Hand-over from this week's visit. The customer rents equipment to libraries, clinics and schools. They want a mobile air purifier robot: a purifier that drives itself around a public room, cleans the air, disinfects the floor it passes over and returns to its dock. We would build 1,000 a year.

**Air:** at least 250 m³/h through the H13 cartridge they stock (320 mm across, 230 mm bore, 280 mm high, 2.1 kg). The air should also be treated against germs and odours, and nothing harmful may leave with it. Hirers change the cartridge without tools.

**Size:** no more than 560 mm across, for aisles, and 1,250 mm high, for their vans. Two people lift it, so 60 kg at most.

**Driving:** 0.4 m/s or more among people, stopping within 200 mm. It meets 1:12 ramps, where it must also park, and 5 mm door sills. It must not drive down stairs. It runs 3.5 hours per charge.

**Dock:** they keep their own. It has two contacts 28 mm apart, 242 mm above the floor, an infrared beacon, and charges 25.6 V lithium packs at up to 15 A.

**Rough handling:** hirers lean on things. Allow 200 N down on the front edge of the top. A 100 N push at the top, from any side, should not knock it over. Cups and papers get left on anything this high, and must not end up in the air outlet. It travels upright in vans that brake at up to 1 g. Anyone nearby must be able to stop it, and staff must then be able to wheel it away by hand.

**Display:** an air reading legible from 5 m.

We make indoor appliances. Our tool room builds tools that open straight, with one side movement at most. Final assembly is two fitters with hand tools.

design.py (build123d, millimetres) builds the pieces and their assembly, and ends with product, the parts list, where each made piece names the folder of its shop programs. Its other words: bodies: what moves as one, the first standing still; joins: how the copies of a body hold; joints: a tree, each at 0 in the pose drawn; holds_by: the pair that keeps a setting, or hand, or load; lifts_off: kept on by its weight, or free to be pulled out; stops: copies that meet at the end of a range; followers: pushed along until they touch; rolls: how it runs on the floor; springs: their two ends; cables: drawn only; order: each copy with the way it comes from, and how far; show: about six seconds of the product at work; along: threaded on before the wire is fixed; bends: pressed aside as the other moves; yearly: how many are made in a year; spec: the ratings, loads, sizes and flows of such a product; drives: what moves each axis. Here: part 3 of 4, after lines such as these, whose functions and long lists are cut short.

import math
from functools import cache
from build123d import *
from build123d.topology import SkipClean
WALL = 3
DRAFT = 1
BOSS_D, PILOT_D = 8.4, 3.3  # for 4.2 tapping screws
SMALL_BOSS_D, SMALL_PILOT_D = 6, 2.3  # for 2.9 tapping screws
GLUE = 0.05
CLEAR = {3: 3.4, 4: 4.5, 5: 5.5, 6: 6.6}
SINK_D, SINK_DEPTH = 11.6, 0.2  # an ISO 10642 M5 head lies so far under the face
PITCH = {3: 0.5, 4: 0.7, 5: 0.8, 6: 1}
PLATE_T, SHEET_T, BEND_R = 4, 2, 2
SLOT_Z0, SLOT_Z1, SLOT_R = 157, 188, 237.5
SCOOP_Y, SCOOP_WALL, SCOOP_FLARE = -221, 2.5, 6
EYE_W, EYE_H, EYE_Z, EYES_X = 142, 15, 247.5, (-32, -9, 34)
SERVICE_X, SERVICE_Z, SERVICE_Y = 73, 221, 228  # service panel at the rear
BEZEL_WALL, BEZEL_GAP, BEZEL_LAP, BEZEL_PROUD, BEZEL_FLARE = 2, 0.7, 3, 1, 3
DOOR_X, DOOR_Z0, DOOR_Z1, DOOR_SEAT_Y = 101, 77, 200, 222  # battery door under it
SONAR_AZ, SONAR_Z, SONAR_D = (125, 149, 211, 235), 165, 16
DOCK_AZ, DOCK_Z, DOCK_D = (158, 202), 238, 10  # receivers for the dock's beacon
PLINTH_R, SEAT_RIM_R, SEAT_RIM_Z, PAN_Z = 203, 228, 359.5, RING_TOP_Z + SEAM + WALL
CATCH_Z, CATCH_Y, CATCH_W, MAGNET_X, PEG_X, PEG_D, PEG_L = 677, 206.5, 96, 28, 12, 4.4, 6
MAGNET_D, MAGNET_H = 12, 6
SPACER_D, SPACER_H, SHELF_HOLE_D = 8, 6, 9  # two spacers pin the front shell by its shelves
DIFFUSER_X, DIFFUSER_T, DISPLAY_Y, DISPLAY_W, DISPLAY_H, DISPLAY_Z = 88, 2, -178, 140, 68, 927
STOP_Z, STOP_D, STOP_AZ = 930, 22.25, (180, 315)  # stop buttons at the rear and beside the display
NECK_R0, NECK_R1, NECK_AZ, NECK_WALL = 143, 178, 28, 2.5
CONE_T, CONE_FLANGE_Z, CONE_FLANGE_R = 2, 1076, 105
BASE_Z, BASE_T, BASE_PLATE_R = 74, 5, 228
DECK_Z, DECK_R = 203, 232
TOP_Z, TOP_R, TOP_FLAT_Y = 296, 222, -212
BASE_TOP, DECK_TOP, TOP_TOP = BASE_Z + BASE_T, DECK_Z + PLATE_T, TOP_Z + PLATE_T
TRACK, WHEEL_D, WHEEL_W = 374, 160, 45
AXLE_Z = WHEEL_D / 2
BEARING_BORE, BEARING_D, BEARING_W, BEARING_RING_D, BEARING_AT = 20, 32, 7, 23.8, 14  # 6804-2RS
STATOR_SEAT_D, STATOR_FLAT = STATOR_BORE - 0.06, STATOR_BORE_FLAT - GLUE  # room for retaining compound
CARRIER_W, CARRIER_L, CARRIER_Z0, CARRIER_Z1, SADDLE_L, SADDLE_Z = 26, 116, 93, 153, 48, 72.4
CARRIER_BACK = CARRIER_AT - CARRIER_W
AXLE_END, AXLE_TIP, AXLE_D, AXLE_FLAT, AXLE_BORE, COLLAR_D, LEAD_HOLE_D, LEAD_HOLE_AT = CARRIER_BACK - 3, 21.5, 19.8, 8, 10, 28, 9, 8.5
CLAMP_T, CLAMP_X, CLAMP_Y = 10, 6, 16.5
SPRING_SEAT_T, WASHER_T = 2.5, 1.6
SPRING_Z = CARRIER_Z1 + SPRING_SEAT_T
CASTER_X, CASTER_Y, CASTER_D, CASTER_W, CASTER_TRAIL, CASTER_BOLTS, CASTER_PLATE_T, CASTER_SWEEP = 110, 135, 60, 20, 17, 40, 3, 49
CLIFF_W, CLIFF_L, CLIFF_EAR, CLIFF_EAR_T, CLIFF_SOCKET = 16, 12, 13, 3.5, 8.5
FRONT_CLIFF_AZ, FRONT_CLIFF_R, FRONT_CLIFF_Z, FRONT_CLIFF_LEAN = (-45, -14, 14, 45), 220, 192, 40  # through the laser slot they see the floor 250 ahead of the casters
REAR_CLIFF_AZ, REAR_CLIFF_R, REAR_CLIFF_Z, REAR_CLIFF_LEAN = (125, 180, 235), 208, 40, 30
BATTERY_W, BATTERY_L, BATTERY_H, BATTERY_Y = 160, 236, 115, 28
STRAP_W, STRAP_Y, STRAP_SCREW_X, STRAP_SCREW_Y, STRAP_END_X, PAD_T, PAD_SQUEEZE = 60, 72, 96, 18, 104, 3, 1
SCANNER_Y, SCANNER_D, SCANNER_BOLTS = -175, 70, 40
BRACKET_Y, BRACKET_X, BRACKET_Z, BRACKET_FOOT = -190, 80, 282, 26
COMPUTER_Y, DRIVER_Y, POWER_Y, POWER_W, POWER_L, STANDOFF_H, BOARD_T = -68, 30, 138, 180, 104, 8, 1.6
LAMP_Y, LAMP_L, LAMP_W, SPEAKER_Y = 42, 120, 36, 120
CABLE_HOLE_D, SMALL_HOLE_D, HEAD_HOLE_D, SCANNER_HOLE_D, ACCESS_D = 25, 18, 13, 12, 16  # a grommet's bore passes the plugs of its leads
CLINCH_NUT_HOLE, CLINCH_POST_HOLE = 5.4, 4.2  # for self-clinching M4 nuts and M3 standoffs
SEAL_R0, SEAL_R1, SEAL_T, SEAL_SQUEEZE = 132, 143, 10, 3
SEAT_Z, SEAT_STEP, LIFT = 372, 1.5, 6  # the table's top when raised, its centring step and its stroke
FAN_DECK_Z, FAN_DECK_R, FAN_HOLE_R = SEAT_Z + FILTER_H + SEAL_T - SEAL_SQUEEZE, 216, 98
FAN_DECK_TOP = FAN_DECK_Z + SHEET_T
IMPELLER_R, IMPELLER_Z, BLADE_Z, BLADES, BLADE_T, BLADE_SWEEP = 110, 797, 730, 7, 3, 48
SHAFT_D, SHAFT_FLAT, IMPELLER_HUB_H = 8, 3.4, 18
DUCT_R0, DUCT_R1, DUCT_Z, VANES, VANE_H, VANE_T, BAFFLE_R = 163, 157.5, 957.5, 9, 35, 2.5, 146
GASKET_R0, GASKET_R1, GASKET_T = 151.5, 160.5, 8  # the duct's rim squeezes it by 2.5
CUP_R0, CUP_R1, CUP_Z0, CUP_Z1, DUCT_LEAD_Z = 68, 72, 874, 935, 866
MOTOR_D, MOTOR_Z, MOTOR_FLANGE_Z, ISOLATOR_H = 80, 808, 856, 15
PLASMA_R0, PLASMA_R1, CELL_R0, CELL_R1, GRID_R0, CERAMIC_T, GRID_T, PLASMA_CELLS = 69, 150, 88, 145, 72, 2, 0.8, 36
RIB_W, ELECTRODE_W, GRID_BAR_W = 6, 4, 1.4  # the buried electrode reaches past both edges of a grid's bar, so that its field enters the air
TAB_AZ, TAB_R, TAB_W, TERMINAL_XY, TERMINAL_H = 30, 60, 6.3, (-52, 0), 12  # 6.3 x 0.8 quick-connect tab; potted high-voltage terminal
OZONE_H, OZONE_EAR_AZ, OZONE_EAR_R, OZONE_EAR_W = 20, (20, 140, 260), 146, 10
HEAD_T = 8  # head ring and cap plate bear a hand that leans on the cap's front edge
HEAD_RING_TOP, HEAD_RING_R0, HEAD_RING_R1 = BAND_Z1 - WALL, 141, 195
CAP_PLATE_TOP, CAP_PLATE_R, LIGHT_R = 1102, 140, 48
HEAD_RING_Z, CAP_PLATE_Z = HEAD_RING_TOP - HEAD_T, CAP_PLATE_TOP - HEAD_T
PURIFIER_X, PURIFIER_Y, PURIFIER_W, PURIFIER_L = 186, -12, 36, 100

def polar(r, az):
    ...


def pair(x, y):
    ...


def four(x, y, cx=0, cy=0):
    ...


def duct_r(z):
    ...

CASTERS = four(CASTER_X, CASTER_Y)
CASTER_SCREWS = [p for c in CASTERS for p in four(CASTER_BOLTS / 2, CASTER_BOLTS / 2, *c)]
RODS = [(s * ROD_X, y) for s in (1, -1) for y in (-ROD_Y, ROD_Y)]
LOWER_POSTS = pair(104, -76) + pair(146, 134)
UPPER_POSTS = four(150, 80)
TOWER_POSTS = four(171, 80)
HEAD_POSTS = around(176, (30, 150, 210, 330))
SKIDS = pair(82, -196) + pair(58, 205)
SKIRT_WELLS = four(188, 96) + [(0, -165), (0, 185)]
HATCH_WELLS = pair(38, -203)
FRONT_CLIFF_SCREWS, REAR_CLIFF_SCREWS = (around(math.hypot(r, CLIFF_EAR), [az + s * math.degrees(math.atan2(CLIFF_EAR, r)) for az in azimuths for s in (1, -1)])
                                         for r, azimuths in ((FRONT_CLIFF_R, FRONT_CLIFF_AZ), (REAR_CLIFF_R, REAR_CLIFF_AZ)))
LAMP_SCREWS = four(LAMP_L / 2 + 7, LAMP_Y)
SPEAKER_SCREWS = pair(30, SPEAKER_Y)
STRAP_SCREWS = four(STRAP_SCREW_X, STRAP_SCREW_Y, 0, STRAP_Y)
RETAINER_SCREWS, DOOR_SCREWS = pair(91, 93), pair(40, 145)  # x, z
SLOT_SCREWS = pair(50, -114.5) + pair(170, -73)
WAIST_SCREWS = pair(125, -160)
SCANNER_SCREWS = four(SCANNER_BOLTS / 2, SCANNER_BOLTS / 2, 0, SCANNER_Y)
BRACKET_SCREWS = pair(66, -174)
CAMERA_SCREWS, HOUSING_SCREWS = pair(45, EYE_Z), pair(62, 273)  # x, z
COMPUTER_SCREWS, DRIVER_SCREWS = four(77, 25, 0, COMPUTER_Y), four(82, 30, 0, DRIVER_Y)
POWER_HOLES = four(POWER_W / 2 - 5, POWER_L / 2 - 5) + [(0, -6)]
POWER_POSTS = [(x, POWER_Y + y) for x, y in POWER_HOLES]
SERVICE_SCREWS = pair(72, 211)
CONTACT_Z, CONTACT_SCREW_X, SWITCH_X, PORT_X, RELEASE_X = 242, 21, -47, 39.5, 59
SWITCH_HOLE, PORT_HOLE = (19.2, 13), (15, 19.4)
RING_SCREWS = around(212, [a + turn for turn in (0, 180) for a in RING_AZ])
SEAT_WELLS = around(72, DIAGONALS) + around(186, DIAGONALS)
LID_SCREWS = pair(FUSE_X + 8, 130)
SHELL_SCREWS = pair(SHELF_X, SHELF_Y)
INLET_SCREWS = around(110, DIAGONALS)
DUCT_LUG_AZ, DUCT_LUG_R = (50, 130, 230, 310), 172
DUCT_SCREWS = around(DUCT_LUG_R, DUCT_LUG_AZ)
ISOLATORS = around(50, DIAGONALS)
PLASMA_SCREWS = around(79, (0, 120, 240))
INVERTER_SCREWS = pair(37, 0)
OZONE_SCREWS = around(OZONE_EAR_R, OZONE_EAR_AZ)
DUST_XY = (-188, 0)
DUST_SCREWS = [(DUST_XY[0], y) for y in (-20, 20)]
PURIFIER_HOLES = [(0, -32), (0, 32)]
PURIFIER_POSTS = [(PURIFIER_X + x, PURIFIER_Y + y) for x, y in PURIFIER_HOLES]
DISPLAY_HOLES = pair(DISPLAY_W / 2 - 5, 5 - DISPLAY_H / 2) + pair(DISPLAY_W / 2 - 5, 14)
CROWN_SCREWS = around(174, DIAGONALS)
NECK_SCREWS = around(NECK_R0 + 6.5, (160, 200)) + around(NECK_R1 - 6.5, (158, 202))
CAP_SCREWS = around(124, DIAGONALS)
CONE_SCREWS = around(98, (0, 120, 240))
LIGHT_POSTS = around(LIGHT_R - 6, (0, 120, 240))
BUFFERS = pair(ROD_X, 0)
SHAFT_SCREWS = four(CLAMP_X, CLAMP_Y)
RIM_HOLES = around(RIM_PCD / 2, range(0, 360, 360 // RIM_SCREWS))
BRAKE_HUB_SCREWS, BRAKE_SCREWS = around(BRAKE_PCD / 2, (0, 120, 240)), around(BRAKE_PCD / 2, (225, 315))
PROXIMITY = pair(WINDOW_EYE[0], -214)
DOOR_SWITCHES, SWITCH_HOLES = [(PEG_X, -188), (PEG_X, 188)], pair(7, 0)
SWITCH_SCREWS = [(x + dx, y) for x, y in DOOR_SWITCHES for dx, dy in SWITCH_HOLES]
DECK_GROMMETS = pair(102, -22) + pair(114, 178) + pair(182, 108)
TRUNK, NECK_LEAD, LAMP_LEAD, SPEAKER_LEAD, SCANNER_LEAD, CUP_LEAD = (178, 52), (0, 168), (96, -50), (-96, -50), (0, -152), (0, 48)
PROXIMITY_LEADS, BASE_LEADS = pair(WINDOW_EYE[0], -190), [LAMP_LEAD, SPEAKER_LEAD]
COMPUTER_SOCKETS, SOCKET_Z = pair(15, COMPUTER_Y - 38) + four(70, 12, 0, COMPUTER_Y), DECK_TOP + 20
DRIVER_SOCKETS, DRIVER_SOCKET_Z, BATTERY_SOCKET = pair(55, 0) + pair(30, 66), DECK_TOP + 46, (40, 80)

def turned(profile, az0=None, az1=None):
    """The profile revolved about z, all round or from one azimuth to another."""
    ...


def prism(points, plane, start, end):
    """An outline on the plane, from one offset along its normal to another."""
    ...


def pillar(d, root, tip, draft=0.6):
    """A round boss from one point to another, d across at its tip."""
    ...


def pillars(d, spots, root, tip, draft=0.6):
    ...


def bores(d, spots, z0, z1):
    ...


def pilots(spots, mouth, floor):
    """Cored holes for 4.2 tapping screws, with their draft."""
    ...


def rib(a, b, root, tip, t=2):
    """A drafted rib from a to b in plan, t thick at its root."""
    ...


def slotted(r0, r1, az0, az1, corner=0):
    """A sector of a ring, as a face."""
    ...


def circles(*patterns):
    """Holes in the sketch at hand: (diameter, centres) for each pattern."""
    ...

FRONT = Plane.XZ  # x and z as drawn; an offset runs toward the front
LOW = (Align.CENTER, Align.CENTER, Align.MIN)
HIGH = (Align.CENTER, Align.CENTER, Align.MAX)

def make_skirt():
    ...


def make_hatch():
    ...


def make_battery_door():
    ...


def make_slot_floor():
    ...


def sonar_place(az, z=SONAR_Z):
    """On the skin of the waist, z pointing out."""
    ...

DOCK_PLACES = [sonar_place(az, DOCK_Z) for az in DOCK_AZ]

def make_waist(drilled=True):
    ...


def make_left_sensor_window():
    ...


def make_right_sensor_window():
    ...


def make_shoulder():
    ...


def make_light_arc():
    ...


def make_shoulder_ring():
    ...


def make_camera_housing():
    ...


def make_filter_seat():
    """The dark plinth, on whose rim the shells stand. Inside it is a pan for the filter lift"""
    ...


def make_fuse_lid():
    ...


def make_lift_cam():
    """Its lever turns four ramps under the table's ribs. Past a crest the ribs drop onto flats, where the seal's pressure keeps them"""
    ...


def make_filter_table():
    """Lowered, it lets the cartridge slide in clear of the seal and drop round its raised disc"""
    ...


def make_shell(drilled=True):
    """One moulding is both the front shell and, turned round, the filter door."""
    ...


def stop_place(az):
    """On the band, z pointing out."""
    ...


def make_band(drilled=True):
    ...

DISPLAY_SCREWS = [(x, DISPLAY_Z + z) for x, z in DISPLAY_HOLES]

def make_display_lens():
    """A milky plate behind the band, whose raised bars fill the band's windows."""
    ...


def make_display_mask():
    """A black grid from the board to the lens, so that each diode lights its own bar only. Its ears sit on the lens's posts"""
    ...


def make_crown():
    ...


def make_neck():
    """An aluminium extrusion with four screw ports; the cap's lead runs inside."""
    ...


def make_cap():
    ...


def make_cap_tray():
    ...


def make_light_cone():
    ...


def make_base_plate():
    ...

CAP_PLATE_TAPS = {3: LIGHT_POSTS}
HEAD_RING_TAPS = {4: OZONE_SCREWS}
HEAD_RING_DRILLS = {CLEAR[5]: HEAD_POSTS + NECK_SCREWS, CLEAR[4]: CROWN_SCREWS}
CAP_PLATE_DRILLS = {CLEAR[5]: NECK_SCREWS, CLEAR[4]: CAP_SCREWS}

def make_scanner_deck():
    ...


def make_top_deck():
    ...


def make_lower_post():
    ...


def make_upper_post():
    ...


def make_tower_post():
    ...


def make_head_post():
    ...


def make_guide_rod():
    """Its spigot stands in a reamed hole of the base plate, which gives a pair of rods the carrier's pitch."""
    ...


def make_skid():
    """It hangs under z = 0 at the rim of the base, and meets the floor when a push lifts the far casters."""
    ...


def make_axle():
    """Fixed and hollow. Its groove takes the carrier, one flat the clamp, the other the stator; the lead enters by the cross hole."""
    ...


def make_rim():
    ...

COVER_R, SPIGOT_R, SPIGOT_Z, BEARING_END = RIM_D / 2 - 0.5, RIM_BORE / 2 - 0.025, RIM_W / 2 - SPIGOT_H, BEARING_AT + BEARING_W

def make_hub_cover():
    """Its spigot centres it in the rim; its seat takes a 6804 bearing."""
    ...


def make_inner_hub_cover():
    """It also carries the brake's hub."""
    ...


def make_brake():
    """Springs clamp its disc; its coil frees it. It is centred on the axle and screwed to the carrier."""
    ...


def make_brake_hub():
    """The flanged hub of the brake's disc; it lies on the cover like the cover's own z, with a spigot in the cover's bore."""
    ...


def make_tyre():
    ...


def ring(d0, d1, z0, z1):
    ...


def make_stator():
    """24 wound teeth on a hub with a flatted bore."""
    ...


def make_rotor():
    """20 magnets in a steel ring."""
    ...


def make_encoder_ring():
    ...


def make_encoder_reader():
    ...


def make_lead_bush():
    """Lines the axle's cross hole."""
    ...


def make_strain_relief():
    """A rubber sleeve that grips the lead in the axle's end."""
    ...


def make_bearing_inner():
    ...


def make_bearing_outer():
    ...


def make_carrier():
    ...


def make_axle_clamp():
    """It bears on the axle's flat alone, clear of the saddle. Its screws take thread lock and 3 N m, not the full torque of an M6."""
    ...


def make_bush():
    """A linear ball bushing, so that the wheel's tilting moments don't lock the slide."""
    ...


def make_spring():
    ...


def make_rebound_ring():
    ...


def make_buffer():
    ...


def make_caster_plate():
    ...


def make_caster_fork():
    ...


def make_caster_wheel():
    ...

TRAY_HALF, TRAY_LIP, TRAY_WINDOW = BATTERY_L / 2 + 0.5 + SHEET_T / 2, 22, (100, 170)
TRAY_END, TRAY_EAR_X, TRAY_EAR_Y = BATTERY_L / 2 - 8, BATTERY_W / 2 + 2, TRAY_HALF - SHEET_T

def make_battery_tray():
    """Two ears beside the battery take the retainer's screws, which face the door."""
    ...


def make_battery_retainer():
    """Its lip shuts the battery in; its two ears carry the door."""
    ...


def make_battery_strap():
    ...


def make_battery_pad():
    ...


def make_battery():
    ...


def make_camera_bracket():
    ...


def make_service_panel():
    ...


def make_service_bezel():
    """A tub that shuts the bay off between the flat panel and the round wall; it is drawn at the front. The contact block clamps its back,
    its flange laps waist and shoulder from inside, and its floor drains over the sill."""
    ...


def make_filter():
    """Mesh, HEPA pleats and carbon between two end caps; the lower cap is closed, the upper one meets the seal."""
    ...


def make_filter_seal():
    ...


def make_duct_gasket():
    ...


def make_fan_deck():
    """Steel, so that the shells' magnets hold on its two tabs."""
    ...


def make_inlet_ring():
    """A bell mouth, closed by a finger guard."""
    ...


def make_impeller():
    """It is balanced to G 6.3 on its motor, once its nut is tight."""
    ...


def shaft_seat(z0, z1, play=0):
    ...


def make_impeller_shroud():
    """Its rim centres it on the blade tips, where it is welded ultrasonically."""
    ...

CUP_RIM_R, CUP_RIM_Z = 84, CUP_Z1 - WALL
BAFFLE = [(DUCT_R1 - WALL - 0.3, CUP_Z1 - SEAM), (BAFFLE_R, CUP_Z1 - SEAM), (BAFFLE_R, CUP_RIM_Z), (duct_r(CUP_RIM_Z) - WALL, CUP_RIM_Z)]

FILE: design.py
CUP_ROOM = [(0, CUP_Z0 + WALL), (CUP_R0 - WALL, CUP_Z0 + WALL, 3), (CUP_R1 - WALL, CUP_Z1)]
DUCT_LEAD, CUP_LEAD_D = Pos(duct_r(DUCT_LEAD_Z), 0, DUCT_LEAD_Z) * Rot(0, 90 - DRAFT, 0), 14


def duct_lugs():
    with BuildPart() as part:
        add(pillars(BOSS_D, DUCT_SCREWS, FAN_DECK_TOP, FAN_DECK_TOP + 14))
        add([rib(polar(DUCT_R0 - 1.5, az), polar(DUCT_LUG_R, az), FAN_DECK_TOP, FAN_DECK_TOP + 12, 2.6) for az in DUCT_LUG_AZ])
    return part.part


def make_duct(drilled=True):
    """A tube with guide vanes; the motor hangs under its cup, the plasma cell lies on the cup's rim.
    A baffle reaches from the wall under the cell's edge, just clear of it, so that the air must pass the cell."""
    with BuildPart() as part:
        add([rib(polar(CUP_R0 - 1, az), polar(DUCT_R1 - 0.5, az), CUP_RIM_Z, CUP_RIM_Z - VANE_H, VANE_T) for az in range(0, 360, 360 // VANES)])
        add(turned([(DUCT_R0, FAN_DECK_TOP), (DUCT_R1, DUCT_Z), (DUCT_R1 - WALL, DUCT_Z), *BAFFLE, (DUCT_R0 - WALL, FAN_DECK_TOP)]))
        add(turned([(0, CUP_Z1), (CUP_RIM_R, CUP_Z1), (CUP_RIM_R, CUP_RIM_Z), (CUP_R1, CUP_RIM_Z), (CUP_R0, CUP_Z0, 6), (0, CUP_Z0)]))
        add(turned(CUP_ROOM + [(0, CUP_Z1)]), mode=Mode.SUBTRACT)
        add([duct_lugs(), *pillars(SMALL_BOSS_D, PLASMA_SCREWS, CUP_RIM_Z + 1, CUP_Z1 - 13), *pillars(SMALL_BOSS_D, INVERTER_SCREWS, CUP_Z0 + 1, CUP_Z0 - 7)])
        add(pilots(DUCT_SCREWS, FAN_DECK_TOP, FAN_DECK_TOP + 14) + bores(SMALL_PILOT_D, PLASMA_SCREWS, CUP_Z1 - 11, CUP_Z1), mode=Mode.SUBTRACT)
        add(bores(CLEAR[4], ISOLATORS, CUP_Z0, CUP_Z0 + WALL) + bores(SMALL_PILOT_D, INVERTER_SCREWS, CUP_Z0 - 7, CUP_Z0 + WALL) + bores(CUP_LEAD_D, [CUP_LEAD], CUP_Z0, CUP_Z0 + WALL), mode=Mode.SUBTRACT)
        if drilled:
            add(DUCT_LEAD * pillar(CABLE_HOLE_D, (0, 0, -6), (0, 0, 1), 0), mode=Mode.SUBTRACT)
    return part.part


def make_fan_motor():
    with BuildPart() as part:
        add(turned([(SHAFT_D / 2 + 0.05, MOTOR_Z - 3), (14, MOTOR_Z - 3), (15, MOTOR_Z), (MOTOR_D / 2, MOTOR_Z, 5), (MOTOR_D / 2, MOTOR_FLANGE_Z), (57, MOTOR_FLANGE_Z),
                    (57, MOTOR_FLANGE_Z + 3), (0, MOTOR_FLANGE_Z + 3), (0, MOTOR_FLANGE_Z - 4), (SHAFT_D / 2 + 0.05, MOTOR_FLANGE_Z - 4)]))
        add(bores(CLEAR[4], ISOLATORS, MOTOR_FLANGE_Z, CUP_Z0), mode=Mode.SUBTRACT)
        with Locations((MOTOR_D / 2, 0, MOTOR_FLANGE_Z - 12)):  # keyed socket
            Box(10, 16, 10)
    return part.part


SHAFT_NECK_Z = IMPELLER_Z - IMPELLER_HUB_H + 0.5


def make_fan_shaft():
    with BuildPart() as part:
        add(bores(SHAFT_D, [(0, 0)], IMPELLER_Z, MOTOR_FLANGE_Z - 4.2) + bores(14, [(0, 0)], IMPELLER_Z, IMPELLER_Z + 5))
        add([shaft_seat(SHAFT_NECK_Z, IMPELLER_Z), *bores(6, [(0, 0)], SHAFT_NECK_Z - 12, SHAFT_NECK_Z)])
    return part.part


def make_isolator():
    with BuildPart() as part:
        Cylinder(7.5, ISOLATOR_H, align=LOW)
        add(bores(4, [(0, 0)], 0, 6.5) + bores(4, [(0, 0)], ISOLATOR_H - 6.5, ISOLATOR_H), mode=Mode.SUBTRACT)
    return part.part


def plasma_windows(bar):
    """The cells between radial bars of that width. A grid stands back from the ceramic's edge alike all round."""
    back = (RIB_W - bar) / 2
    with BuildSketch() as sketch:
        Circle(CELL_R1 + back)
        Circle(CELL_R0 - back, mode=Mode.SUBTRACT)
        with PolarLocations(CELL_R1, PLASMA_CELLS):
            Rectangle(CELL_R1, bar, mode=Mode.SUBTRACT)
    return sketch.sketch


def make_plasma_barrier():
    """An alumina lattice with the high-voltage electrode fired into it, under 1 mm of ceramic all round, and a potted terminal: no live metal meets the air."""
    x, y = TERMINAL_XY
    with BuildPart() as part:
        with BuildSketch():
            Circle(PLASMA_R1)
            circles((2 * PLASMA_R0, [(0, 0)]), (CLEAR[3], PLASMA_SCREWS))
            add(plasma_windows(RIB_W), mode=Mode.SUBTRACT)
            with Locations(((x - PLASMA_R0) / 2, y)):
                SlotCenterToCenter(PLASMA_R0 + x, 14)
        extrude(amount=CERAMIC_T)
        add(bores(12, [TERMINAL_XY], -TERMINAL_H, 0))
    return part.part


def make_plasma_grid():
    """The grounded electrode on each face of the barrier; the discharge burns along its edges."""
    with BuildPart() as part:
        with BuildSketch():
            Circle(PLASMA_R1 - 0.5)
            circles((2 * GRID_R0, [(0, 0)]), (CLEAR[3], PLASMA_SCREWS))
            add(plasma_windows(GRID_BAR_W), mode=Mode.SUBTRACT)
            with Locations(polar((TAB_R + GRID_R0 + 1) / 2, TAB_AZ)):
                Rectangle(TAB_W, GRID_R0 + 1 - TAB_R, rotation=TAB_AZ)
        extrude(amount=GRID_T)
    return part.part


def make_ozone_filter():
    """Catalyst on a grounded honeycomb of 1 mm cells that fills the head ring: it breaks the cell's ozone down and stops what is poked through the crown.
    It is drawn solid"""
    with BuildPart() as part:
        Cylinder(HEAD_RING_R0 - 0.5, OZONE_H, align=LOW)
        chamfer(part.edges().sort_by(Axis.Z)[-1], 1)
        with BuildSketch():
            for az in OZONE_EAR_AZ:
                with Locations(polar(OZONE_EAR_R - OZONE_EAR_W / 2, az)):
                    SlotCenterToCenter(OZONE_EAR_W, OZONE_EAR_W, rotation=az + 90)
            circles((CLEAR[4], OZONE_SCREWS))
        extrude(amount=SHEET_T)
    return part.part


def make_head_ring():
    with BuildPart() as part:
        with BuildSketch():
            Circle(HEAD_RING_R1)
            circles((2 * HEAD_RING_R0, [(0, 0)]), (HEAD_HOLE_D, [NECK_LEAD]), *HEAD_RING_TAPS.items(), *HEAD_RING_DRILLS.items())
        extrude(amount=HEAD_T)
    return part.part


def make_cap_plate():
    with BuildPart() as part:
        with BuildSketch():
            Circle(CAP_PLATE_R)
            add(slotted(CAP_PLATE_R - 20, NECK_R1 + 2, 178 - NECK_AZ, 182 + NECK_AZ, 5))
            circles((HEAD_HOLE_D, [NECK_LEAD]), *CAP_PLATE_TAPS.items(), *CAP_PLATE_DRILLS.items())
            add([slotted(LIGHT_R + 8, 110, az - 36, az + 36, 8) for az in (0, 90, 270)] + [slotted(LIGHT_R + 8, 85, 165, 195, 6)], mode=Mode.SUBTRACT)
        extrude(amount=HEAD_T)
    return part.part


# ================================================================ boards
def board(w, l, holes):
    with BuildPart() as part:
        with BuildSketch():
            Rectangle(w, l)
            circles((3.2, holes))
        extrude(amount=BOARD_T)
    return part.part


def make_power_board():
    return board(POWER_W, POWER_L, POWER_HOLES)


def make_purifier_board():
    return board(PURIFIER_W, PURIFIER_L, PURIFIER_HOLES)


def make_display_board():
    return board(DISPLAY_W, DISPLAY_H, DISPLAY_HOLES)


def make_light_board():
    with BuildPart() as part:
        with BuildSketch():
            Circle(LIGHT_R)
            circles((3.2, LIGHT_POSTS))
        extrude(amount=BOARD_T)
    return part.part


# ================================================================ bought units
def cased(w, l, h, screws, ear_t=PLATE_T, hole=CLEAR[4], fins=0):
    """A case on z = 0 with a mounting ear at each side."""
    with BuildPart() as part:
        with BuildSketch():
            RectangleRounded(w, l, 3)
        extrude(amount=h)
        with BuildSketch():
            RectangleRounded(2 * max(x for x, y in screws) + 12, min(l - 8, 2 * max(y for x, y in screws) + 14), 3)
            circles((hole, screws))
        extrude(amount=ear_t)
        if fins:
            with BuildSketch(Plane.XY.offset(h)):
                with GridLocations(1, (l - 8) / fins, 1, fins):
                    Rectangle(w, (l - 8) / fins - 2.5)
            extrude(amount=-8, mode=Mode.SUBTRACT)
    return part.part


def make_computer():
    with BuildPart() as part:
        add(cased(140, 76, 42, [(x, y - COMPUTER_Y) for x, y in COMPUTER_SCREWS], fins=8))
        with Locations(*[(x, y - COMPUTER_Y, SOCKET_Z - DECK_TOP) for x, y in COMPUTER_SOCKETS]):
            Box(12, 12, 9)
        add(pillar(8, (55, -41, 15), (55, -41, 78), 0))  # wireless antenna
    return part.part


def make_wheel_driver():
    with BuildPart() as part:
        add(cased(150, 90, 32, [(x, y - DRIVER_Y) for x, y in DRIVER_SCREWS], fins=9))
        with Locations(*[(x, y - DRIVER_Y, DRIVER_SOCKET_Z - DECK_TOP) for x, y in DRIVER_SOCKETS]):
            Box(26, 12, 20, align=HIGH)
    return part.part


def make_inverter():
    return cased(60, 36, 28, INVERTER_SCREWS, 2, CLEAR[3])


def make_lamp():
    """UV-C diodes behind a quartz pane, on a heat sink; z points at the floor."""
    with BuildPart() as part:
        add(cased(LAMP_L, LAMP_W, 44, pair(LAMP_L / 2 + 7, 0)))
        with BuildSketch(Plane.XY.offset(44)):
            with GridLocations(22, 1, 5, 1):
                Circle(8)
        extrude(amount=-3, mode=Mode.SUBTRACT)
    return part.part


def make_speaker():
    with BuildPart() as part:
        add(cased(44, 44, 30, pair(30, 0)))
        add(turned([(0, 24), (6, 25), (19, 30), (0, 30)]), mode=Mode.SUBTRACT)
    return part.part


def hanging(w, l, h, screws):
    """A sensor's case under z = 0, with tapped holes."""
    with BuildPart() as part:
        Box(w, l, h, align=HIGH)
        fillet(part.edges().filter_by(Axis.Z), 2)
        add(bores(3, screws, -8, 0), mode=Mode.SUBTRACT)
    return part.part


def cliff_sensor(low, angle):
    """It hangs under z = 0; its slanted face looks at the floor toward -y."""
    lean = CLIFF_L / 2 * math.tan(math.radians(angle))
    with BuildPart() as part:
        with BuildSketch():
            SlotCenterToCenter(2 * CLIFF_EAR, 8)
            circles((CLEAR[3], pair(CLIFF_EAR, 0)))
        extrude(amount=-CLIFF_EAR_T)
        add(prism([(-CLIFF_L / 2, 0), (CLIFF_L / 2, 0), (CLIFF_L / 2, low - lean), (-CLIFF_L / 2, low + lean)], Plane.YZ, -CLIFF_W / 2, CLIFF_W / 2))
        with Locations(Pos(0, 0, low) * Rot(-angle, 0, 0)):
            Cylinder(4, 2, mode=Mode.SUBTRACT)
    return part.part


def make_front_cliff_sensor():
    return cliff_sensor(FRONT_CLIFF_Z - DECK_Z, FRONT_CLIFF_LEAN)


def make_cliff_sensor():
    return cliff_sensor(REAR_CLIFF_Z - BASE_Z, REAR_CLIFF_LEAN)


def make_dust_sensor():
    with BuildPart() as part:
        add(hanging(23, 52, 43, [(0, y) for x, y in DUST_SCREWS]))
        add([pillar(d, (-12, y, -25), (-8, y, -25), 0) for d, y in ((18, -12), (8, 14))], mode=Mode.SUBTRACT)
    return part.part


def make_scanner():
    """It hangs under the deck, with its window in the slot."""
    r, neck, low = SCANNER_D / 2, SLOT_Z1 - 4 - DECK_Z, SLOT_Z0 + 4 - DECK_Z
    with BuildPart() as part:
        add(turned([(0, 0), (r, 0), (r, neck), (r - 4, neck), (r - 6, low, 3), (0, low)]))
        add(bores(SCANNER_HOLE_D - 2, [(0, SCANNER_LEAD[1] - SCANNER_Y)], 0, PLATE_T + 3))  # strain relief
        add(bores(3, four(SCANNER_BOLTS / 2, SCANNER_BOLTS / 2), -8, 0), mode=Mode.SUBTRACT)
    return part.part


def make_camera():
    """Its back lies on y = 0; its face, with projector and two eyes, fills the slot of the scoop."""
    body, face = SCOOP_Y + SCOOP_WALL + 1 - BRACKET_Y, SCOOP_Y - 3 - BRACKET_Y
    with BuildPart() as part:
        for grow, depth in ((6, body), (-1, face)):
            with BuildSketch(FRONT):
                SlotOverall(EYE_W + grow, EYE_H + grow)
            extrude(amount=-depth)
        add([pillar(8, (x, face + 2, 0), (x, face, 0), 0) for x in EYES_X] + [pillar(3, (x, -8, 0), (x, 0, 0), 0) for x, z in CAMERA_SCREWS], mode=Mode.SUBTRACT)
    return part.part


def make_proximity_sensor():
    with BuildPart() as part:
        Box(20, 10, 10, align=LOW)
        add([pillar(4, (x, -4, 5), (x, -5, 5), 0) for x in (-3.5, 3.5)], mode=Mode.SUBTRACT)
    return part.part


def snap_eye(d, depth):
    """A round sensor; two barbs catch behind the cover's wall."""
    r, back = d / 2 - 0.1, -WALL - 0.05
    with BuildPart() as part:
        add(turned([(0, 1.5), (d / 2 + 2, 1.5, 1), (d / 2 + 2, 0), (r, 0), (r, 1 - depth), (r - 1, -depth), (0, -depth)]))
        add(prism([(-r - 0.5, back), (r + 0.5, back), (r - 0.4, back - 6), (0.4 - r, back - 6)], Plane.YZ, -1.5, 1.5))
    return part.part


def make_sonar():
    return snap_eye(SONAR_D, 17)


def make_dock_receiver():
    return snap_eye(DOCK_D, 12)


def make_door_switch():
    z, tip = CATCH_Z - FAN_DECK_TOP, DOOR_SWITCHES[1][1] - CATCH_Y + PEG_L
    with BuildPart() as part:
        Box(24, 14, z + 6, align=LOW)
        fillet(part.edges().filter_by(Axis.Z), 1)
        add(pillar(6, (0, 0, z), (0, tip, z), 0))
        add(bores(3, SWITCH_HOLES, 0, 8), mode=Mode.SUBTRACT)
    return part.part


def make_light_strip():
    with BuildPart() as part:
        add(turned([(TOP_R + GLUE, TOP_TOP - 9), (TOP_R + 2.5, TOP_TOP - 9), (TOP_R + 2.5, TOP_TOP - 1), (TOP_R + GLUE, TOP_TOP - 1)], 46, 134))
    return part.part


STOP_NUT_Z = -WALL - 0.5


def make_stop_button():
    with BuildPart() as part:
        add(turned([(0, 28), (20, 28, 6), (20, 16), (10, 13), (10, 8), (15, 8, 1), (15, 0), (11, 0), (11, -14), (10, -14), (10, -30), (0, -30)]))
    return part.part


def make_stop_nut():
    with BuildPart() as part:
        with BuildSketch(Plane.XY.offset(STOP_NUT_Z)):
            RegularPolygon(14, 8)
            Circle(11, mode=Mode.SUBTRACT)
        extrude(amount=-5)
    return part.part


def snap_in(hole, depth):
    """A panel part: flange above z = 0, body below, and a barb at each side behind the sheet."""
    w, l = hole[0] - 0.2, hole[1] - 0.2
    with BuildPart() as part:
        Box(w + 2.4, l + 2.4, 2, align=LOW)
        Box(w, l, depth, align=HIGH)
        add(prism([(-w / 2 - 0.5, -SHEET_T), (w / 2 + 0.5, -SHEET_T), (w / 2, -SHEET_T - 4), (-w / 2, -SHEET_T - 4)], FRONT, -3, 3))
    return part.part


def make_main_switch():
    with BuildPart() as part:
        add(snap_in(SWITCH_HOLE, 17))
        add(prism([(-8, 1), (8, 1), (8, 5), (0, 3), (-8, 2.5)], FRONT, -5, 5))
    return part.part


def make_release_switch():
    """It stands upright."""
    with BuildPart() as part:
        add(make_main_switch(), rotation=(0, 0, 90))
    return part.part


def make_service_port():
    with BuildPart() as part:
        add(snap_in(PORT_HOLE, 26))
        with Locations((0, 0, 2)):
            Box(11.8, 9, 15, align=HIGH, mode=Mode.SUBTRACT)
    return part.part


def make_charging_contacts():
    with BuildPart() as part:
        Box(56, 24, 14, align=LOW)
        with Locations(*[(x, 0, 14) for x in (-14, 14)]):
            Box(20, 16, 1.5, align=LOW)
        add(bores(3, pair(CONTACT_SCREW_X, 0), 0, 10), mode=Mode.SUBTRACT)
    return part.part


def grommet(d, t, wall=2.5):
    r, rim = d / 2, d / 2 + 0.4 * wall
    with BuildPart() as part:
        add(turned([(r - wall, -1.5), (rim, -1.5, 0.7), (rim, 0), (r, 0), (r, t), (rim, t), (rim, t + 1.5, 0.7), (r - wall, t + 1.5)]))
    return part.part


def make_grommet():
    return grommet(CABLE_HOLE_D, PLATE_T)


def make_small_grommet():
    return grommet(SMALL_HOLE_D, PLATE_T)


def make_base_grommet():
    return grommet(SMALL_HOLE_D, BASE_T)


def make_head_grommet():
    return grommet(HEAD_HOLE_D, HEAD_T, 2)


def make_thin_grommet():
    return grommet(CABLE_HOLE_D, SHEET_T)

# ================================================================ standard parts
@cache
def screw(kind, d, length):
    """ISO 4762 cap screw, ISO 10642 countersunk, ISO 7380 button head or pan-head tapping screw."""
    neck = 0
    if kind == "ISO4762":
        r, h = {3: 2.75, 4: 3.5, 5: 4.25, 6: 5}[d], d
        head = [(r, 0), (r, 0.9 * h), (r - 0.1 * h, h)]
    elif kind == "ISO10642":
        r, h = 1.12 * d, 0
        head, neck = [(r, 0)], r - d / 2
    else:
        r, h = {3: (2.85, 1.65), 4: (3.8, 2.2), 5: (4.75, 2.75), 2.9: (2.75, 2.4), 4.2: (4, 3.4)}[d]
        head = [(r, 0), (r, 0.25 * h), (0.8 * r, 0.7 * h), (0.55 * r, h)]
    tip = (0.1 * d, 0.8 * d) if kind == "TAPPING" else (0.39 * d, 0.12 * d)
    with BuildPart() as part:
        add(turned([(0, -length), (tip[0], -length), (d / 2, tip[1] - length), (d / 2, -neck), *head, (0, h)]))
        with BuildSketch(Plane.XY.offset(h)):
            if kind == "TAPPING":
                Rectangle(0.8 * d, 0.2 * d)
                Rectangle(0.2 * d, 0.8 * d)
            else:
                RegularPolygon((0.41 if kind == "ISO4762" else 0.31) * d, 6, major_radius=False)
        extrude(amount=-0.55 * (h + neck), mode=Mode.SUBTRACT)
    return part.part


def make_standoff():
    with BuildPart() as part:
        with BuildSketch():
            RegularPolygon(2.75, 6, major_radius=False)
        extrude(amount=STANDOFF_H)
        Cylinder(1.5, 4, align=HIGH)
        add(bores(3, [(0, 0)], STANDOFF_H - 6, STANDOFF_H), mode=Mode.SUBTRACT)
    return part.part


def make_clinch_post():
    return ring(3, CLINCH_POST_HOLE, 0, SHEET_T + STANDOFF_H)


def make_clinch_nut():
    with BuildPart() as part:
        add(turned([(2, -0.9), (CLINCH_NUT_HOLE / 2, -0.9), (CLINCH_NUT_HOLE / 2, 0), (3.95, 0), (3.95, 2), (2, 2)]))
    return part.part


def make_lock_nut():
    with BuildPart() as part:
        with BuildSketch():
            RegularPolygon(5, 6, major_radius=False)
        extrude(amount=5.2)
        Cylinder(4.7, 7, align=LOW)
        Cylinder(3, 7, align=LOW, mode=Mode.SUBTRACT)
    return part.part


def make_washer():
    return ring(6.4, 12, 0, WASHER_T)


def make_spacer():
    return ring(4.3, SPACER_D, 0, SPACER_H)


def make_spring_seat():
    return ring(13, 24, 0, SPRING_SEAT_T)


def make_magnet():
    with BuildPart() as part:
        Cylinder(MAGNET_D / 2, MAGNET_H, align=LOW)
        chamfer(part.edges().filter_by(GeomType.CIRCLE), 0.15)
    return part.part


# ================================================================ assembly
HERE, BACK, DOWN = Location(), Rot(0, 0, 180), Rot(180, 0, 0)
TO_FRONT, TO_REAR = Rot(90, 0, 0), Rot(-90, 0, 0)  # where a piece's z points
SIDES = (HERE, BACK)
WHEELS = [side * Pos(TRACK / 2, 0, AXLE_Z) * Rot(0, 90, 0) for side in SIDES]
HUB_ENDS = [wheel * end for wheel in WHEELS for end in (DOWN, HERE)]
INNER_ENDS = HUB_ENDS[::2]
FRONT_CLIFFS = [Rot(0, 0, az) * Pos(0, -FRONT_CLIFF_R, DECK_Z) for az in FRONT_CLIFF_AZ]
REAR_CLIFFS = [Rot(0, 0, az) * Pos(0, -REAR_CLIFF_R, BASE_Z) for az in REAR_CLIFF_AZ]
BARRIER_Z = CUP_Z1 + GRID_T
GRID_PLACES = [Pos(0, 0, CUP_Z1), Pos(0, 0, BARRIER_Z + CERAMIC_T) * Rot(0, 0, 120)]
BATTERY_Z = BASE_TOP + SHEET_T
BOARD_Z, PURIFIER_Z, LIGHT_Z = DECK_TOP + STANDOFF_H, FAN_DECK_TOP + STANDOFF_H, CAP_PLATE_Z - STANDOFF_H
CLAMP_Z = AXLE_Z - AXLE_FLAT - CLAMP_T


def at(piece, spots, z, turn=HERE):
    return [Pos(x, y, z) * turn * piece for x, y in spots]


def across(piece, spots, y, turn):
    return [Pos(x, y, z) * turn * piece for x, z in spots]


def each(piece, places):
    return [place * piece for place in places]


if __name__ == "__main__":
    m3x6, m3x8, m3x10, m4x8, m4x12, m5x8, m5x10, m5x16 = (screw("ISO7380", *size) for size in ((3, 6), (3, 8), (3, 10), (4, 8), (4, 12), (5, 8), (5, 10), (5, 16)))
    m4x25, m4x35, m6x16, m6x20 = (screw("ISO4762", *size) for size in ((4, 25), (4, 35), (6, 16), (6, 20)))
    st3, st3_long, st4_short, st4_long = (screw("TAPPING", *size) for size in ((2.9, 9.5), (2.9, 13), (4.2, 13), (4.2, 22)))
    m5x20, standoff = screw("ISO10642", 5, 20), make_standoff()
    assembly = Compound(children=[
        Pos(0, 0, BASE_Z) * make_base_plate(),  # Base plate-1
        *at(make_lower_post(), LOWER_POSTS, BASE_TOP),  # Lower post
        *at(make_guide_rod(), RODS, BASE_TOP),  # Guide rod
        *at(make_washer(), RODS, BASE_Z, DOWN),  # Rod washer
        *at(m6x16, LOWER_POSTS, BASE_Z, DOWN) + at(m6x16, RODS, BASE_Z - WASHER_T, DOWN),  # Base screw, thread lock
        *at(make_caster_plate(), CASTERS, 0),  # Caster plate
        *at(make_caster_fork(), CASTERS, 0),  # Caster fork
        *at(make_caster_wheel(), [(x, y + CASTER_TRAIL) for x, y in CASTERS], CASTER_D / 2, Rot(0, 90, 0)),  # Caster wheel
        *at(m5x8, CASTER_SCREWS, BASE_Z - CASTER_PLATE_T, DOWN),  # Caster screw, thread lock
        *at(make_skid(), SKIDS, BASE_Z),  # Anti-tip skid
        *at(m5x20, SKIDS, BASE_TOP - SINK_DEPTH),  # Skid screw
        *at(make_lamp(), [(0, -LAMP_Y), (0, LAMP_Y)], BASE_Z, DOWN),  # UV lamp
        Pos(0, SPEAKER_Y, BASE_Z) * DOWN * make_speaker(),  # Speaker-1
        *at(m4x8, LAMP_SCREWS + SPEAKER_SCREWS, BASE_Z - PLATE_T, DOWN),  # Underside screw
        *each(make_front_cliff_sensor(), FRONT_CLIFFS),  # Front cliff sensor
        *each(make_cliff_sensor(), REAR_CLIFFS),  # Cliff sensor
        *at(m3x8, FRONT_CLIFF_SCREWS, DECK_Z - CLIFF_EAR_T, DOWN) + at(m3x8, REAR_CLIFF_SCREWS, BASE_Z - CLIFF_EAR_T, DOWN),  # Cliff sensor screw
        *each(make_axle(), WHEELS),  # Axle
        *each(make_stator(), WHEELS),  # Wheel stator
        *each(make_lead_bush(), [wheel * Pos(STATOR_FLAT, 0, LEAD_HOLE_AT) * Rot(0, 90, 0) for wheel in WHEELS]),  # Lead bush
        *each(make_strain_relief(), [wheel * Pos(0, 0, AXLE_END) for wheel in WHEELS]),  # Strain relief
        *each(make_encoder_reader(), WHEELS),  # Encoder reader
        *each(make_encoder_ring(), WHEELS),  # Encoder ring
        *each(make_rotor(), WHEELS),  # Wheel rotor
        *each(make_rim(), WHEELS),  # Rim
        *each(make_tyre(), WHEELS),  # Tyre
        *each(make_hub_cover(), WHEELS),  # Hub cover
        *each(make_inner_hub_cover(), INNER_ENDS),  # Inner hub cover
        *each(make_brake(), WHEELS),  # Brake
        *each(make_brake_hub(), INNER_ENDS),  # Brake hub
        *each(m3x10, [end * Pos(x, y, SPIGOT_Z) * DOWN for end in INNER_ENDS for x, y in BRAKE_HUB_SCREWS]),  # Brake hub screw, thread lock
        *each(m4x35, [wheel * Pos(x, y, CARRIER_BACK) * DOWN for wheel in WHEELS for x, y in BRAKE_SCREWS]),  # Brake screw, thread lock
        *each(make_bearing_inner(), [end * Pos(0, 0, BEARING_AT) for end in HUB_ENDS]),  # Bearing inner ring
        *each(make_bearing_outer(), [end * Pos(0, 0, BEARING_AT) for end in HUB_ENDS]),  # Bearing outer ring
        *each(m3x10, [end * Pos(x, y, WHEEL_W / 2) for end in HUB_ENDS for x, y in RIM_HOLES]),  # Hub screw, thread lock
        *at(make_carrier(), BUFFERS, AXLE_Z),  # Carrier
        *each(make_bush(), [Pos(x, y, z) * turn for x, y in RODS for z, turn in ((CARRIER_Z0, HERE), (CARRIER_Z1, DOWN))]),  # Guide bush
        *at(make_axle_clamp(), BUFFERS, CLAMP_Z),  # Axle clamp
        *at(m6x20, [(x + dx, dy) for x, y in BUFFERS for dx, dy in SHAFT_SCREWS], CLAMP_Z, DOWN),  # Clamp screw, thread lock
        *at(make_rebound_ring(), RODS, BASE_TOP),  # Rebound ring
        *at(make_spring_seat(), RODS, CARRIER_Z1),  # Spring seat
        *at(make_spring(), RODS, SPRING_Z),  # Spring
        Pos(0, BATTERY_Y, BASE_TOP) * make_battery_tray(),  # Battery tray-1
        Pos(0, BATTERY_Y, BATTERY_Z) * make_battery(),  # Battery-1
        Pos(0, STRAP_Y, BATTERY_Z + BATTERY_H - PAD_SQUEEZE) * make_battery_pad(),  # Battery pad-1
        Pos(0, STRAP_Y, BATTERY_Z) * make_battery_strap(),  # Battery strap-1
        *at(m5x10, STRAP_SCREWS, BATTERY_Z + SHEET_T),  # Strap screw
        Pos(0, 0, BASE_TOP) * make_battery_retainer(),  # Battery retainer-1
        *across(make_clinch_nut(), DOOR_SCREWS, DOOR_SEAT_Y - SHEET_T, TO_FRONT),  # Clinch nut
        *across(make_clinch_nut(), RETAINER_SCREWS, BATTERY_Y + TRAY_EAR_Y - SHEET_T / 2, TO_FRONT),  # Tray nut
        *across(m4x8, RETAINER_SCREWS, BATTERY_Y + TRAY_HALF + SHEET_T / 2, TO_REAR),  # Retainer screw
        BACK * make_battery_door(),  # Battery door-1
        *across(m4x8, DOOR_SCREWS, DOOR_SEAT_Y + WALL, TO_REAR),  # Door screw
        Pos(0, 0, DECK_Z) * make_scanner_deck(),  # Scanner deck-1
        *at(m6x16, LOWER_POSTS + RODS, DECK_TOP),  # Deck screw, thread lock
        *at(make_buffer(), BUFFERS, DECK_Z),  # Bump stop
        *at(m6x16, BUFFERS, DECK_TOP),  # Bump stop screw
        *at(make_upper_post(), UPPER_POSTS, DECK_TOP),  # Upper post
        *at(m6x16, UPPER_POSTS, DECK_Z, DOWN),  # Upper post screw
        *at(make_grommet(), DECK_GROMMETS, DECK_Z) + at(make_grommet(), [TRUNK], TOP_Z) + [DUCT_LEAD * Pos(0, 0, 0.1 - PLATE_T) * make_grommet()],  # Grommet
        *at(make_base_grommet(), BASE_LEADS, BASE_Z),  # Base grommet
        *at(make_small_grommet(), PROXIMITY_LEADS, DECK_Z),  # Small grommet
        *each(make_head_grommet(), [Pos(*NECK_LEAD, z) for z in (HEAD_RING_Z, CAP_PLATE_Z)]),  # Head grommet
        Pos(0, SCANNER_Y, DECK_Z) * make_scanner(),  # Laser scanner-1
        *at(m3x10, SCANNER_SCREWS, DECK_TOP),  # Scanner screw
        Pos(0, COMPUTER_Y, DECK_TOP) * make_computer(),  # Computer-1
        Pos(0, DRIVER_Y, DECK_TOP) * make_wheel_driver(),  # Wheel driver-1
        *at(m4x8, COMPUTER_SCREWS + DRIVER_SCREWS, DECK_TOP + PLATE_T),  # Unit screw
        *at(standoff, POWER_POSTS, DECK_TOP) + at(standoff, LIGHT_POSTS, CAP_PLATE_Z, DOWN),  # Standoff
        Pos(0, POWER_Y, BOARD_Z) * make_power_board(),  # Power board-1
        *at(m3x6, POWER_POSTS, BOARD_Z + BOARD_T) + at(m3x6, PURIFIER_POSTS, PURIFIER_Z + BOARD_T) + at(m3x6, LIGHT_POSTS, LIGHT_Z - BOARD_T, DOWN),  # Board screw
        Pos(0, 0, DECK_TOP) * make_service_panel(),  # Service panel-1
        Pos(SWITCH_X, SERVICE_Y, CONTACT_Z) * TO_REAR * make_main_switch(),  # Main switch-1
        Pos(PORT_X, SERVICE_Y, CONTACT_Z) * TO_REAR * make_service_port(),  # Service port-1
        Pos(RELEASE_X, SERVICE_Y, CONTACT_Z) * TO_REAR * make_release_switch(),  # Brake release switch-1
        BACK * make_service_bezel(),  # Service bezel-1
        Pos(0, SERVICE_Y + BEZEL_WALL, CONTACT_Z) * TO_REAR * make_charging_contacts(),  # Charging contacts-1
        *across(m3x10, pair(CONTACT_SCREW_X, CONTACT_Z), SERVICE_Y - SHEET_T, TO_FRONT),  # Contact screw
        *at(m4x8, SERVICE_SCREWS + BRACKET_SCREWS, DECK_TOP + SHEET_T),  # Bracket screw
        HERE * make_waist(),  # Waist-1
        HERE * make_left_sensor_window(),  # Left sensor window-1
        HERE * make_right_sensor_window(),  # Right sensor window-1
        *at(make_proximity_sensor(), PROXIMITY, SLOT_Z1 + WALL),  # Proximity sensor
        *each(make_sonar(), map(sonar_place, SONAR_AZ)),  # Ultrasonic sensor
        *each(make_dock_receiver(), DOCK_PLACES),  # Dock receiver
        HERE * make_slot_floor(),  # Slot floor-1
        *at(m4x25, SLOT_SCREWS, SLOT_Z1 - WALL, DOWN),  # Slot screw
        *at(st4_short, WAIST_SCREWS, DECK_TOP),  # Waist screw
        HERE * make_skirt(),  # Skirt-1
        HERE * make_hatch(),  # Hatch-1
        *at(m4x8, SKIRT_WELLS + HATCH_WELLS, BASE_Z - WALL, DOWN),  # Skirt screw
        Pos(0, 0, DECK_TOP) * make_camera_bracket(),  # Camera bracket-1
        Pos(0, BRACKET_Y, EYE_Z) * make_camera(),  # Depth camera-1
        *across(m3x8, CAMERA_SCREWS, BRACKET_Y + SHEET_T, TO_REAR),  # Camera screw
        HERE * make_camera_housing(),  # Camera housing-1
        *across(st4_short, HOUSING_SCREWS, BRACKET_Y + SHEET_T, TO_REAR),  # Housing screw
        Pos(0, 0, TOP_Z) * make_top_deck(),  # Top deck-1
        *at(m6x16, UPPER_POSTS, TOP_TOP),  # Top deck screw
        *each(make_light_strip(), SIDES),  # Light strip
        HERE * make_shoulder(),  # Shoulder-1
        *each(make_light_arc(), SIDES),  # Light arc
        *each(make_shoulder_ring(), SIDES),  # Shoulder ring
        *at(st4_long, RING_SCREWS, TOP_Z, DOWN),  # Shoulder screw
        *at(make_tower_post(), TOWER_POSTS, TOP_TOP),  # Tower post
        *at(m6x16, TOWER_POSTS, TOP_Z, DOWN) + at(m6x16, TOWER_POSTS, FAN_DECK_TOP),  # Tower screw
        HERE * make_filter_seat(),  # Filter seat-1
        *at(m4x8, SEAT_WELLS, TOP_TOP + WALL),  # Seat screw
        Pos(0, 0, PAN_Z) * make_fuse_lid(),  # Fuse lid-1
        *at(st3, LID_SCREWS, PAN_Z + SHEET_T),  # Lid screw
        HERE * make_lift_cam(),  # Lift cam-1
        HERE * make_filter_table(),  # Filter table-1
        Pos(0, 0, SEAT_Z) * make_filter(),  # Filter cartridge-1
        Pos(0, 0, FAN_DECK_Z - SEAL_T) * make_filter_seal(),  # Filter seal-1
        Pos(0, 0, FAN_DECK_Z) * make_fan_deck(),  # Fan deck-1
        Pos(*TRUNK, FAN_DECK_Z) * make_thin_grommet(),  # Fan deck grommet-1
        Pos(*DUST_XY, FAN_DECK_Z) * make_dust_sensor(),  # Dust sensor-1
        *at(m3x8, DUST_SCREWS, FAN_DECK_TOP),  # Dust sensor screw
        *each(make_door_switch(), [Pos(x, y, FAN_DECK_TOP) * side for (x, y), side in zip(DOOR_SWITCHES, SIDES)]),  # Door switch
        *at(m3x8, SWITCH_SCREWS, FAN_DECK_Z, DOWN),  # Switch screw
        *at(make_clinch_post(), PURIFIER_POSTS, FAN_DECK_Z),  # Clinch standoff
        *at(make_clinch_nut(), SHELL_SCREWS, FAN_DECK_TOP),  # Deck nut
        Pos(PURIFIER_X, PURIFIER_Y, PURIFIER_Z) * make_purifier_board(),  # Purifier board-1
        HERE * make_inlet_ring(),  # Inlet ring-1
        HERE * make_duct(),  # Fan duct-1
        *at(st4_short, INLET_SCREWS + DUCT_SCREWS, FAN_DECK_Z, DOWN),  # Duct screw
        HERE * make_fan_motor(),  # Fan motor-1
        HERE * make_fan_shaft(),  # Fan rotor-1
        *at(make_isolator(), ISOLATORS, CUP_Z0 - ISOLATOR_H),  # Isolator
        *at(m4x8, ISOLATORS, MOTOR_FLANGE_Z, DOWN) + at(m4x8, ISOLATORS, CUP_Z0 + WALL),  # Isolator screw, lock patch
        HERE * make_impeller(),  # Impeller-1
        HERE * make_impeller_shroud(),  # Impeller shroud-1
        Pos(0, 0, IMPELLER_Z - IMPELLER_HUB_H) * DOWN * make_washer(),  # Impeller washer-1
        Pos(0, 0, IMPELLER_Z - IMPELLER_HUB_H - WASHER_T) * DOWN * make_lock_nut(),  # Impeller nut-1
        Pos(0, 0, CUP_Z0 + WALL) * make_inverter(),  # Plasma driver-1
        Pos(0, 0, BARRIER_Z) * make_plasma_barrier(),  # Plasma barrier-1
        *each(make_plasma_grid(), GRID_PLACES),  # Plasma grid
        *at(st3, INVERTER_SCREWS, CUP_Z0 + WALL + 2),  # Plasma screw
        *at(st3_long, PLASMA_SCREWS, BARRIER_Z + CERAMIC_T + GRID_T),  # Grid screw
        *at(make_head_post(), HEAD_POSTS, FAN_DECK_TOP),  # Head post
        *at(m5x16, HEAD_POSTS, HEAD_RING_TOP) + at(m5x16, HEAD_POSTS, FAN_DECK_Z, DOWN),  # Head post screw
        Pos(0, 0, HEAD_RING_Z) * make_head_ring(),  # Head ring-1
        Pos(0, 0, HEAD_RING_Z - GASKET_T) * make_duct_gasket(),  # Duct seal-1
        Pos(0, 0, HEAD_RING_Z - SHEET_T) * make_ozone_filter(),  # Ozone filter-1
        *at(m4x8, OZONE_SCREWS, HEAD_RING_Z - SHEET_T, DOWN),  # Ozone filter screw
        HERE * make_band(),  # Display band-1
        HERE * make_display_lens(),  # Display lens-1
        HERE * make_display_mask(),  # Display mask-1
        Pos(0, DISPLAY_Y + BOARD_T, DISPLAY_Z) * TO_FRONT * make_display_board(),  # Display board-1
        *across(st3, DISPLAY_SCREWS, DISPLAY_Y + BOARD_T, TO_REAR),  # Display screw
        *each(make_stop_button(), map(stop_place, STOP_AZ)),  # Emergency stop button
        *each(make_stop_nut(), map(stop_place, STOP_AZ)),  # Stop button nut
        HERE * make_crown(),  # Crown-1
        *at(st4_long, CROWN_SCREWS, HEAD_RING_Z, DOWN),  # Crown screw
        HERE * make_neck(),  # Neck-1
        *at(m5x16, NECK_SCREWS, CAP_PLATE_TOP) + at(m5x16, NECK_SCREWS, HEAD_RING_Z, DOWN),  # Neck screw
        Pos(0, 0, CAP_PLATE_Z) * make_cap_plate(),  # Cap plate-1
        Pos(0, 0, LIGHT_Z) * Rot(0, 180, 0) * make_light_board(),  # Light board-1
        HERE * make_cap(),  # Cap-1
        HERE * make_cap_tray(),  # Cap tray-1
        HERE * make_light_cone(),  # Light cone-1
        *at(st3, CONE_SCREWS, CONE_FLANGE_Z + CONE_T),  # Cone screw
        *at(st4_long, CAP_SCREWS, CAP_PLATE_Z - WALL, DOWN),  # Cap screw
        *each(make_shell(), SIDES),  # Shell
        *each(make_magnet(), [side * Pos(x, -CATCH_Y, z) * TO_FRONT for side in SIDES for x, z in pair(MAGNET_X, CATCH_Z)]),  # Shell magnet
        *at(make_spacer(), SHELL_SCREWS, FAN_DECK_Z - SPACER_H),  # Shell spacer
        *at(m4x12, SHELL_SCREWS, FAN_DECK_Z - SPACER_H, DOWN),  # Shell screw
    ])


# ================================================================ product
UP, BELOW, AHEAD, BEHIND = [0, 0, 1], [0, 0, -1], [0, -1, 0], [0, 1, 0]
GRAPHITE, BLUE, ZINC = "#2e3236 plastic", "#2f9bff plastic", "zinc steel"
ABS, ALU_SHEET, ALU_BAR, SHEET_STEEL = "ABS", "aluminium 5052-H32", "aluminium 6061-T6", "galvanised steel DX51D"


def n(name, first=1, last=None):
    """The names of copies."""
    return [f"{name}-{k}" for k in range(first, (last or first) + 1)]


def made(material, finish, *names):
    return {name: {"folder": name.lower().replace(" ", "_").replace("-", "_"), "material": material, "finish": finish} for name in names}


def standard(size, *names):
    return {name: {"bought": size} for name in names}


def unit(name, material, finish, grams, threads=()):
    return {"bought": name, "material": material, "finish": finish, "grams": grams, **({"threads": list(threads)} if threads else {})}


def thread(d, start, end, male=False, pitch=None):
    return {"male": male, "d": d, "pitch": pitch or PITCH[d], "from": list(start), "to": list(end)}


def put(copies, way=None, travel=30):
    return {"put": copies, **({"from": way, "travel": travel} if way else {})}


def group(name, way, travel, *steps):
    return [{"group": name, "steps": [s for step in steps for s in (step if isinstance(step, list) else [step])]}, put(["@" + name], way, travel)]


def wheel_steps(k):
    """Builds wheel drive k (1 left, 2 right) and clamps it in its carrier. The rotor goes home against the inner cover's spigot;
    bearing and brake guide the axle before the magnets pull at the stator."""
    out = [3 - 2 * k, 0, 0]
    inward = [-out[0], 0, 0]
    bearing = lambda j: n("Bearing inner ring", j) + n("Bearing outer ring", j)
    return group(f"wheel drive {k}", UP, 150,
                 put(n("Inner hub cover", k)), put(bearing(2 * k - 1), out), put(n("Encoder ring", k), out),
                 put(n("Brake", k) + n("Brake hub", k), inward), put(n("Brake hub screw, thread lock", 3 * k - 2, 3 * k), out),
                 group(f"rim {k}", out, 60, put(n("Rim", k)), put(n("Tyre", k), out, 50)),
                 put(n("Hub screw, thread lock", 12 * k - 11, 12 * k - 6), inward), put(n("Wheel rotor", k), out, 50),
                 group(f"axle {k}", out, 110,
                       put(n("Axle", k)), group(f"stator {k}", out, 50, put(n("Wheel stator", k)), put(n("Encoder reader", k), inward)),
                       {"put": n("Lead bush", k), "path": [[0, 0, -7], [40 * out[0], 0, 0]]}),
                 group(f"outer cover {k}", out, 30, put(n("Hub cover", k)), put(bearing(2 * k), inward)),
                 put(n("Hub screw, thread lock", 12 * k - 5, 12 * k), out),
                 group(f"carrier {k}", UP, 100, put(n("Carrier", k)), put(n("Guide bush", 4 * k - 3) + n("Guide bush", 4 * k - 1), BELOW, 55), put(n("Guide bush", 4 * k - 2) + n("Guide bush", 4 * k), UP)),
                 put(n("Brake screw, thread lock", 2 * k - 1, 2 * k), inward, 40),
                 # The clamp screws are tightened crosswise to 3 N m, with an even gap at both ends of the clamp.
                 put(n("Axle clamp", k), BELOW, 80), put(n("Clamp screw, thread lock", 4 * k - 3, 4 * k), BELOW), put(n("Strain relief", k), inward))


def fan_deck_steps():
    fan = group("fan", BELOW, 230,
                put(["Fan motor-1", "Fan rotor-1"]), put(n("Isolator", 1, 4), UP), put(n("Isolator screw, lock patch", 1, 4), BELOW),
                group("impeller", BELOW, 40, put(n("Impeller")), put(n("Impeller shroud"), BELOW)), put(n("Impeller washer"), BELOW, 70), put(n("Impeller nut"), BELOW, 70))
    cell = group("plasma cell", UP, 50, put(n("Plasma barrier")), put(n("Plasma grid", 1), BELOW), put(n("Plasma grid", 2), UP))
    return group("fan deck", UP, 60,
                 put(n("Fan deck")), put(n("Clinch standoff", 1, 2), BELOW), put(n("Deck nut", 1, 2), UP),
                 put(n("Fan deck grommet") + n("Door switch", 1, 2) + n("Inlet ring"), UP), put(n("Switch screw", 1, 4), BELOW),
                 put(n("Filter seal") + n("Dust sensor"), BELOW), put(n("Dust sensor screw", 1, 2), UP), put(n("Purifier board"), UP), put(n("Board screw", 6, 7), UP),
                 group("duct", UP, 80,
                       put(n("Fan duct")), put(n("Grommet", 8), list(DUCT_LEAD.z_axis.direction)), fan, put(n("Isolator screw, lock patch", 5, 8), UP, 100),
                       put(n("Plasma driver"), UP, 100), put(n("Plasma screw", 1, 2), UP, 100), cell, put(n("Grid screw", 1, 3), UP, 50)),
                 put(n("Duct screw", 1, 8), BELOW))
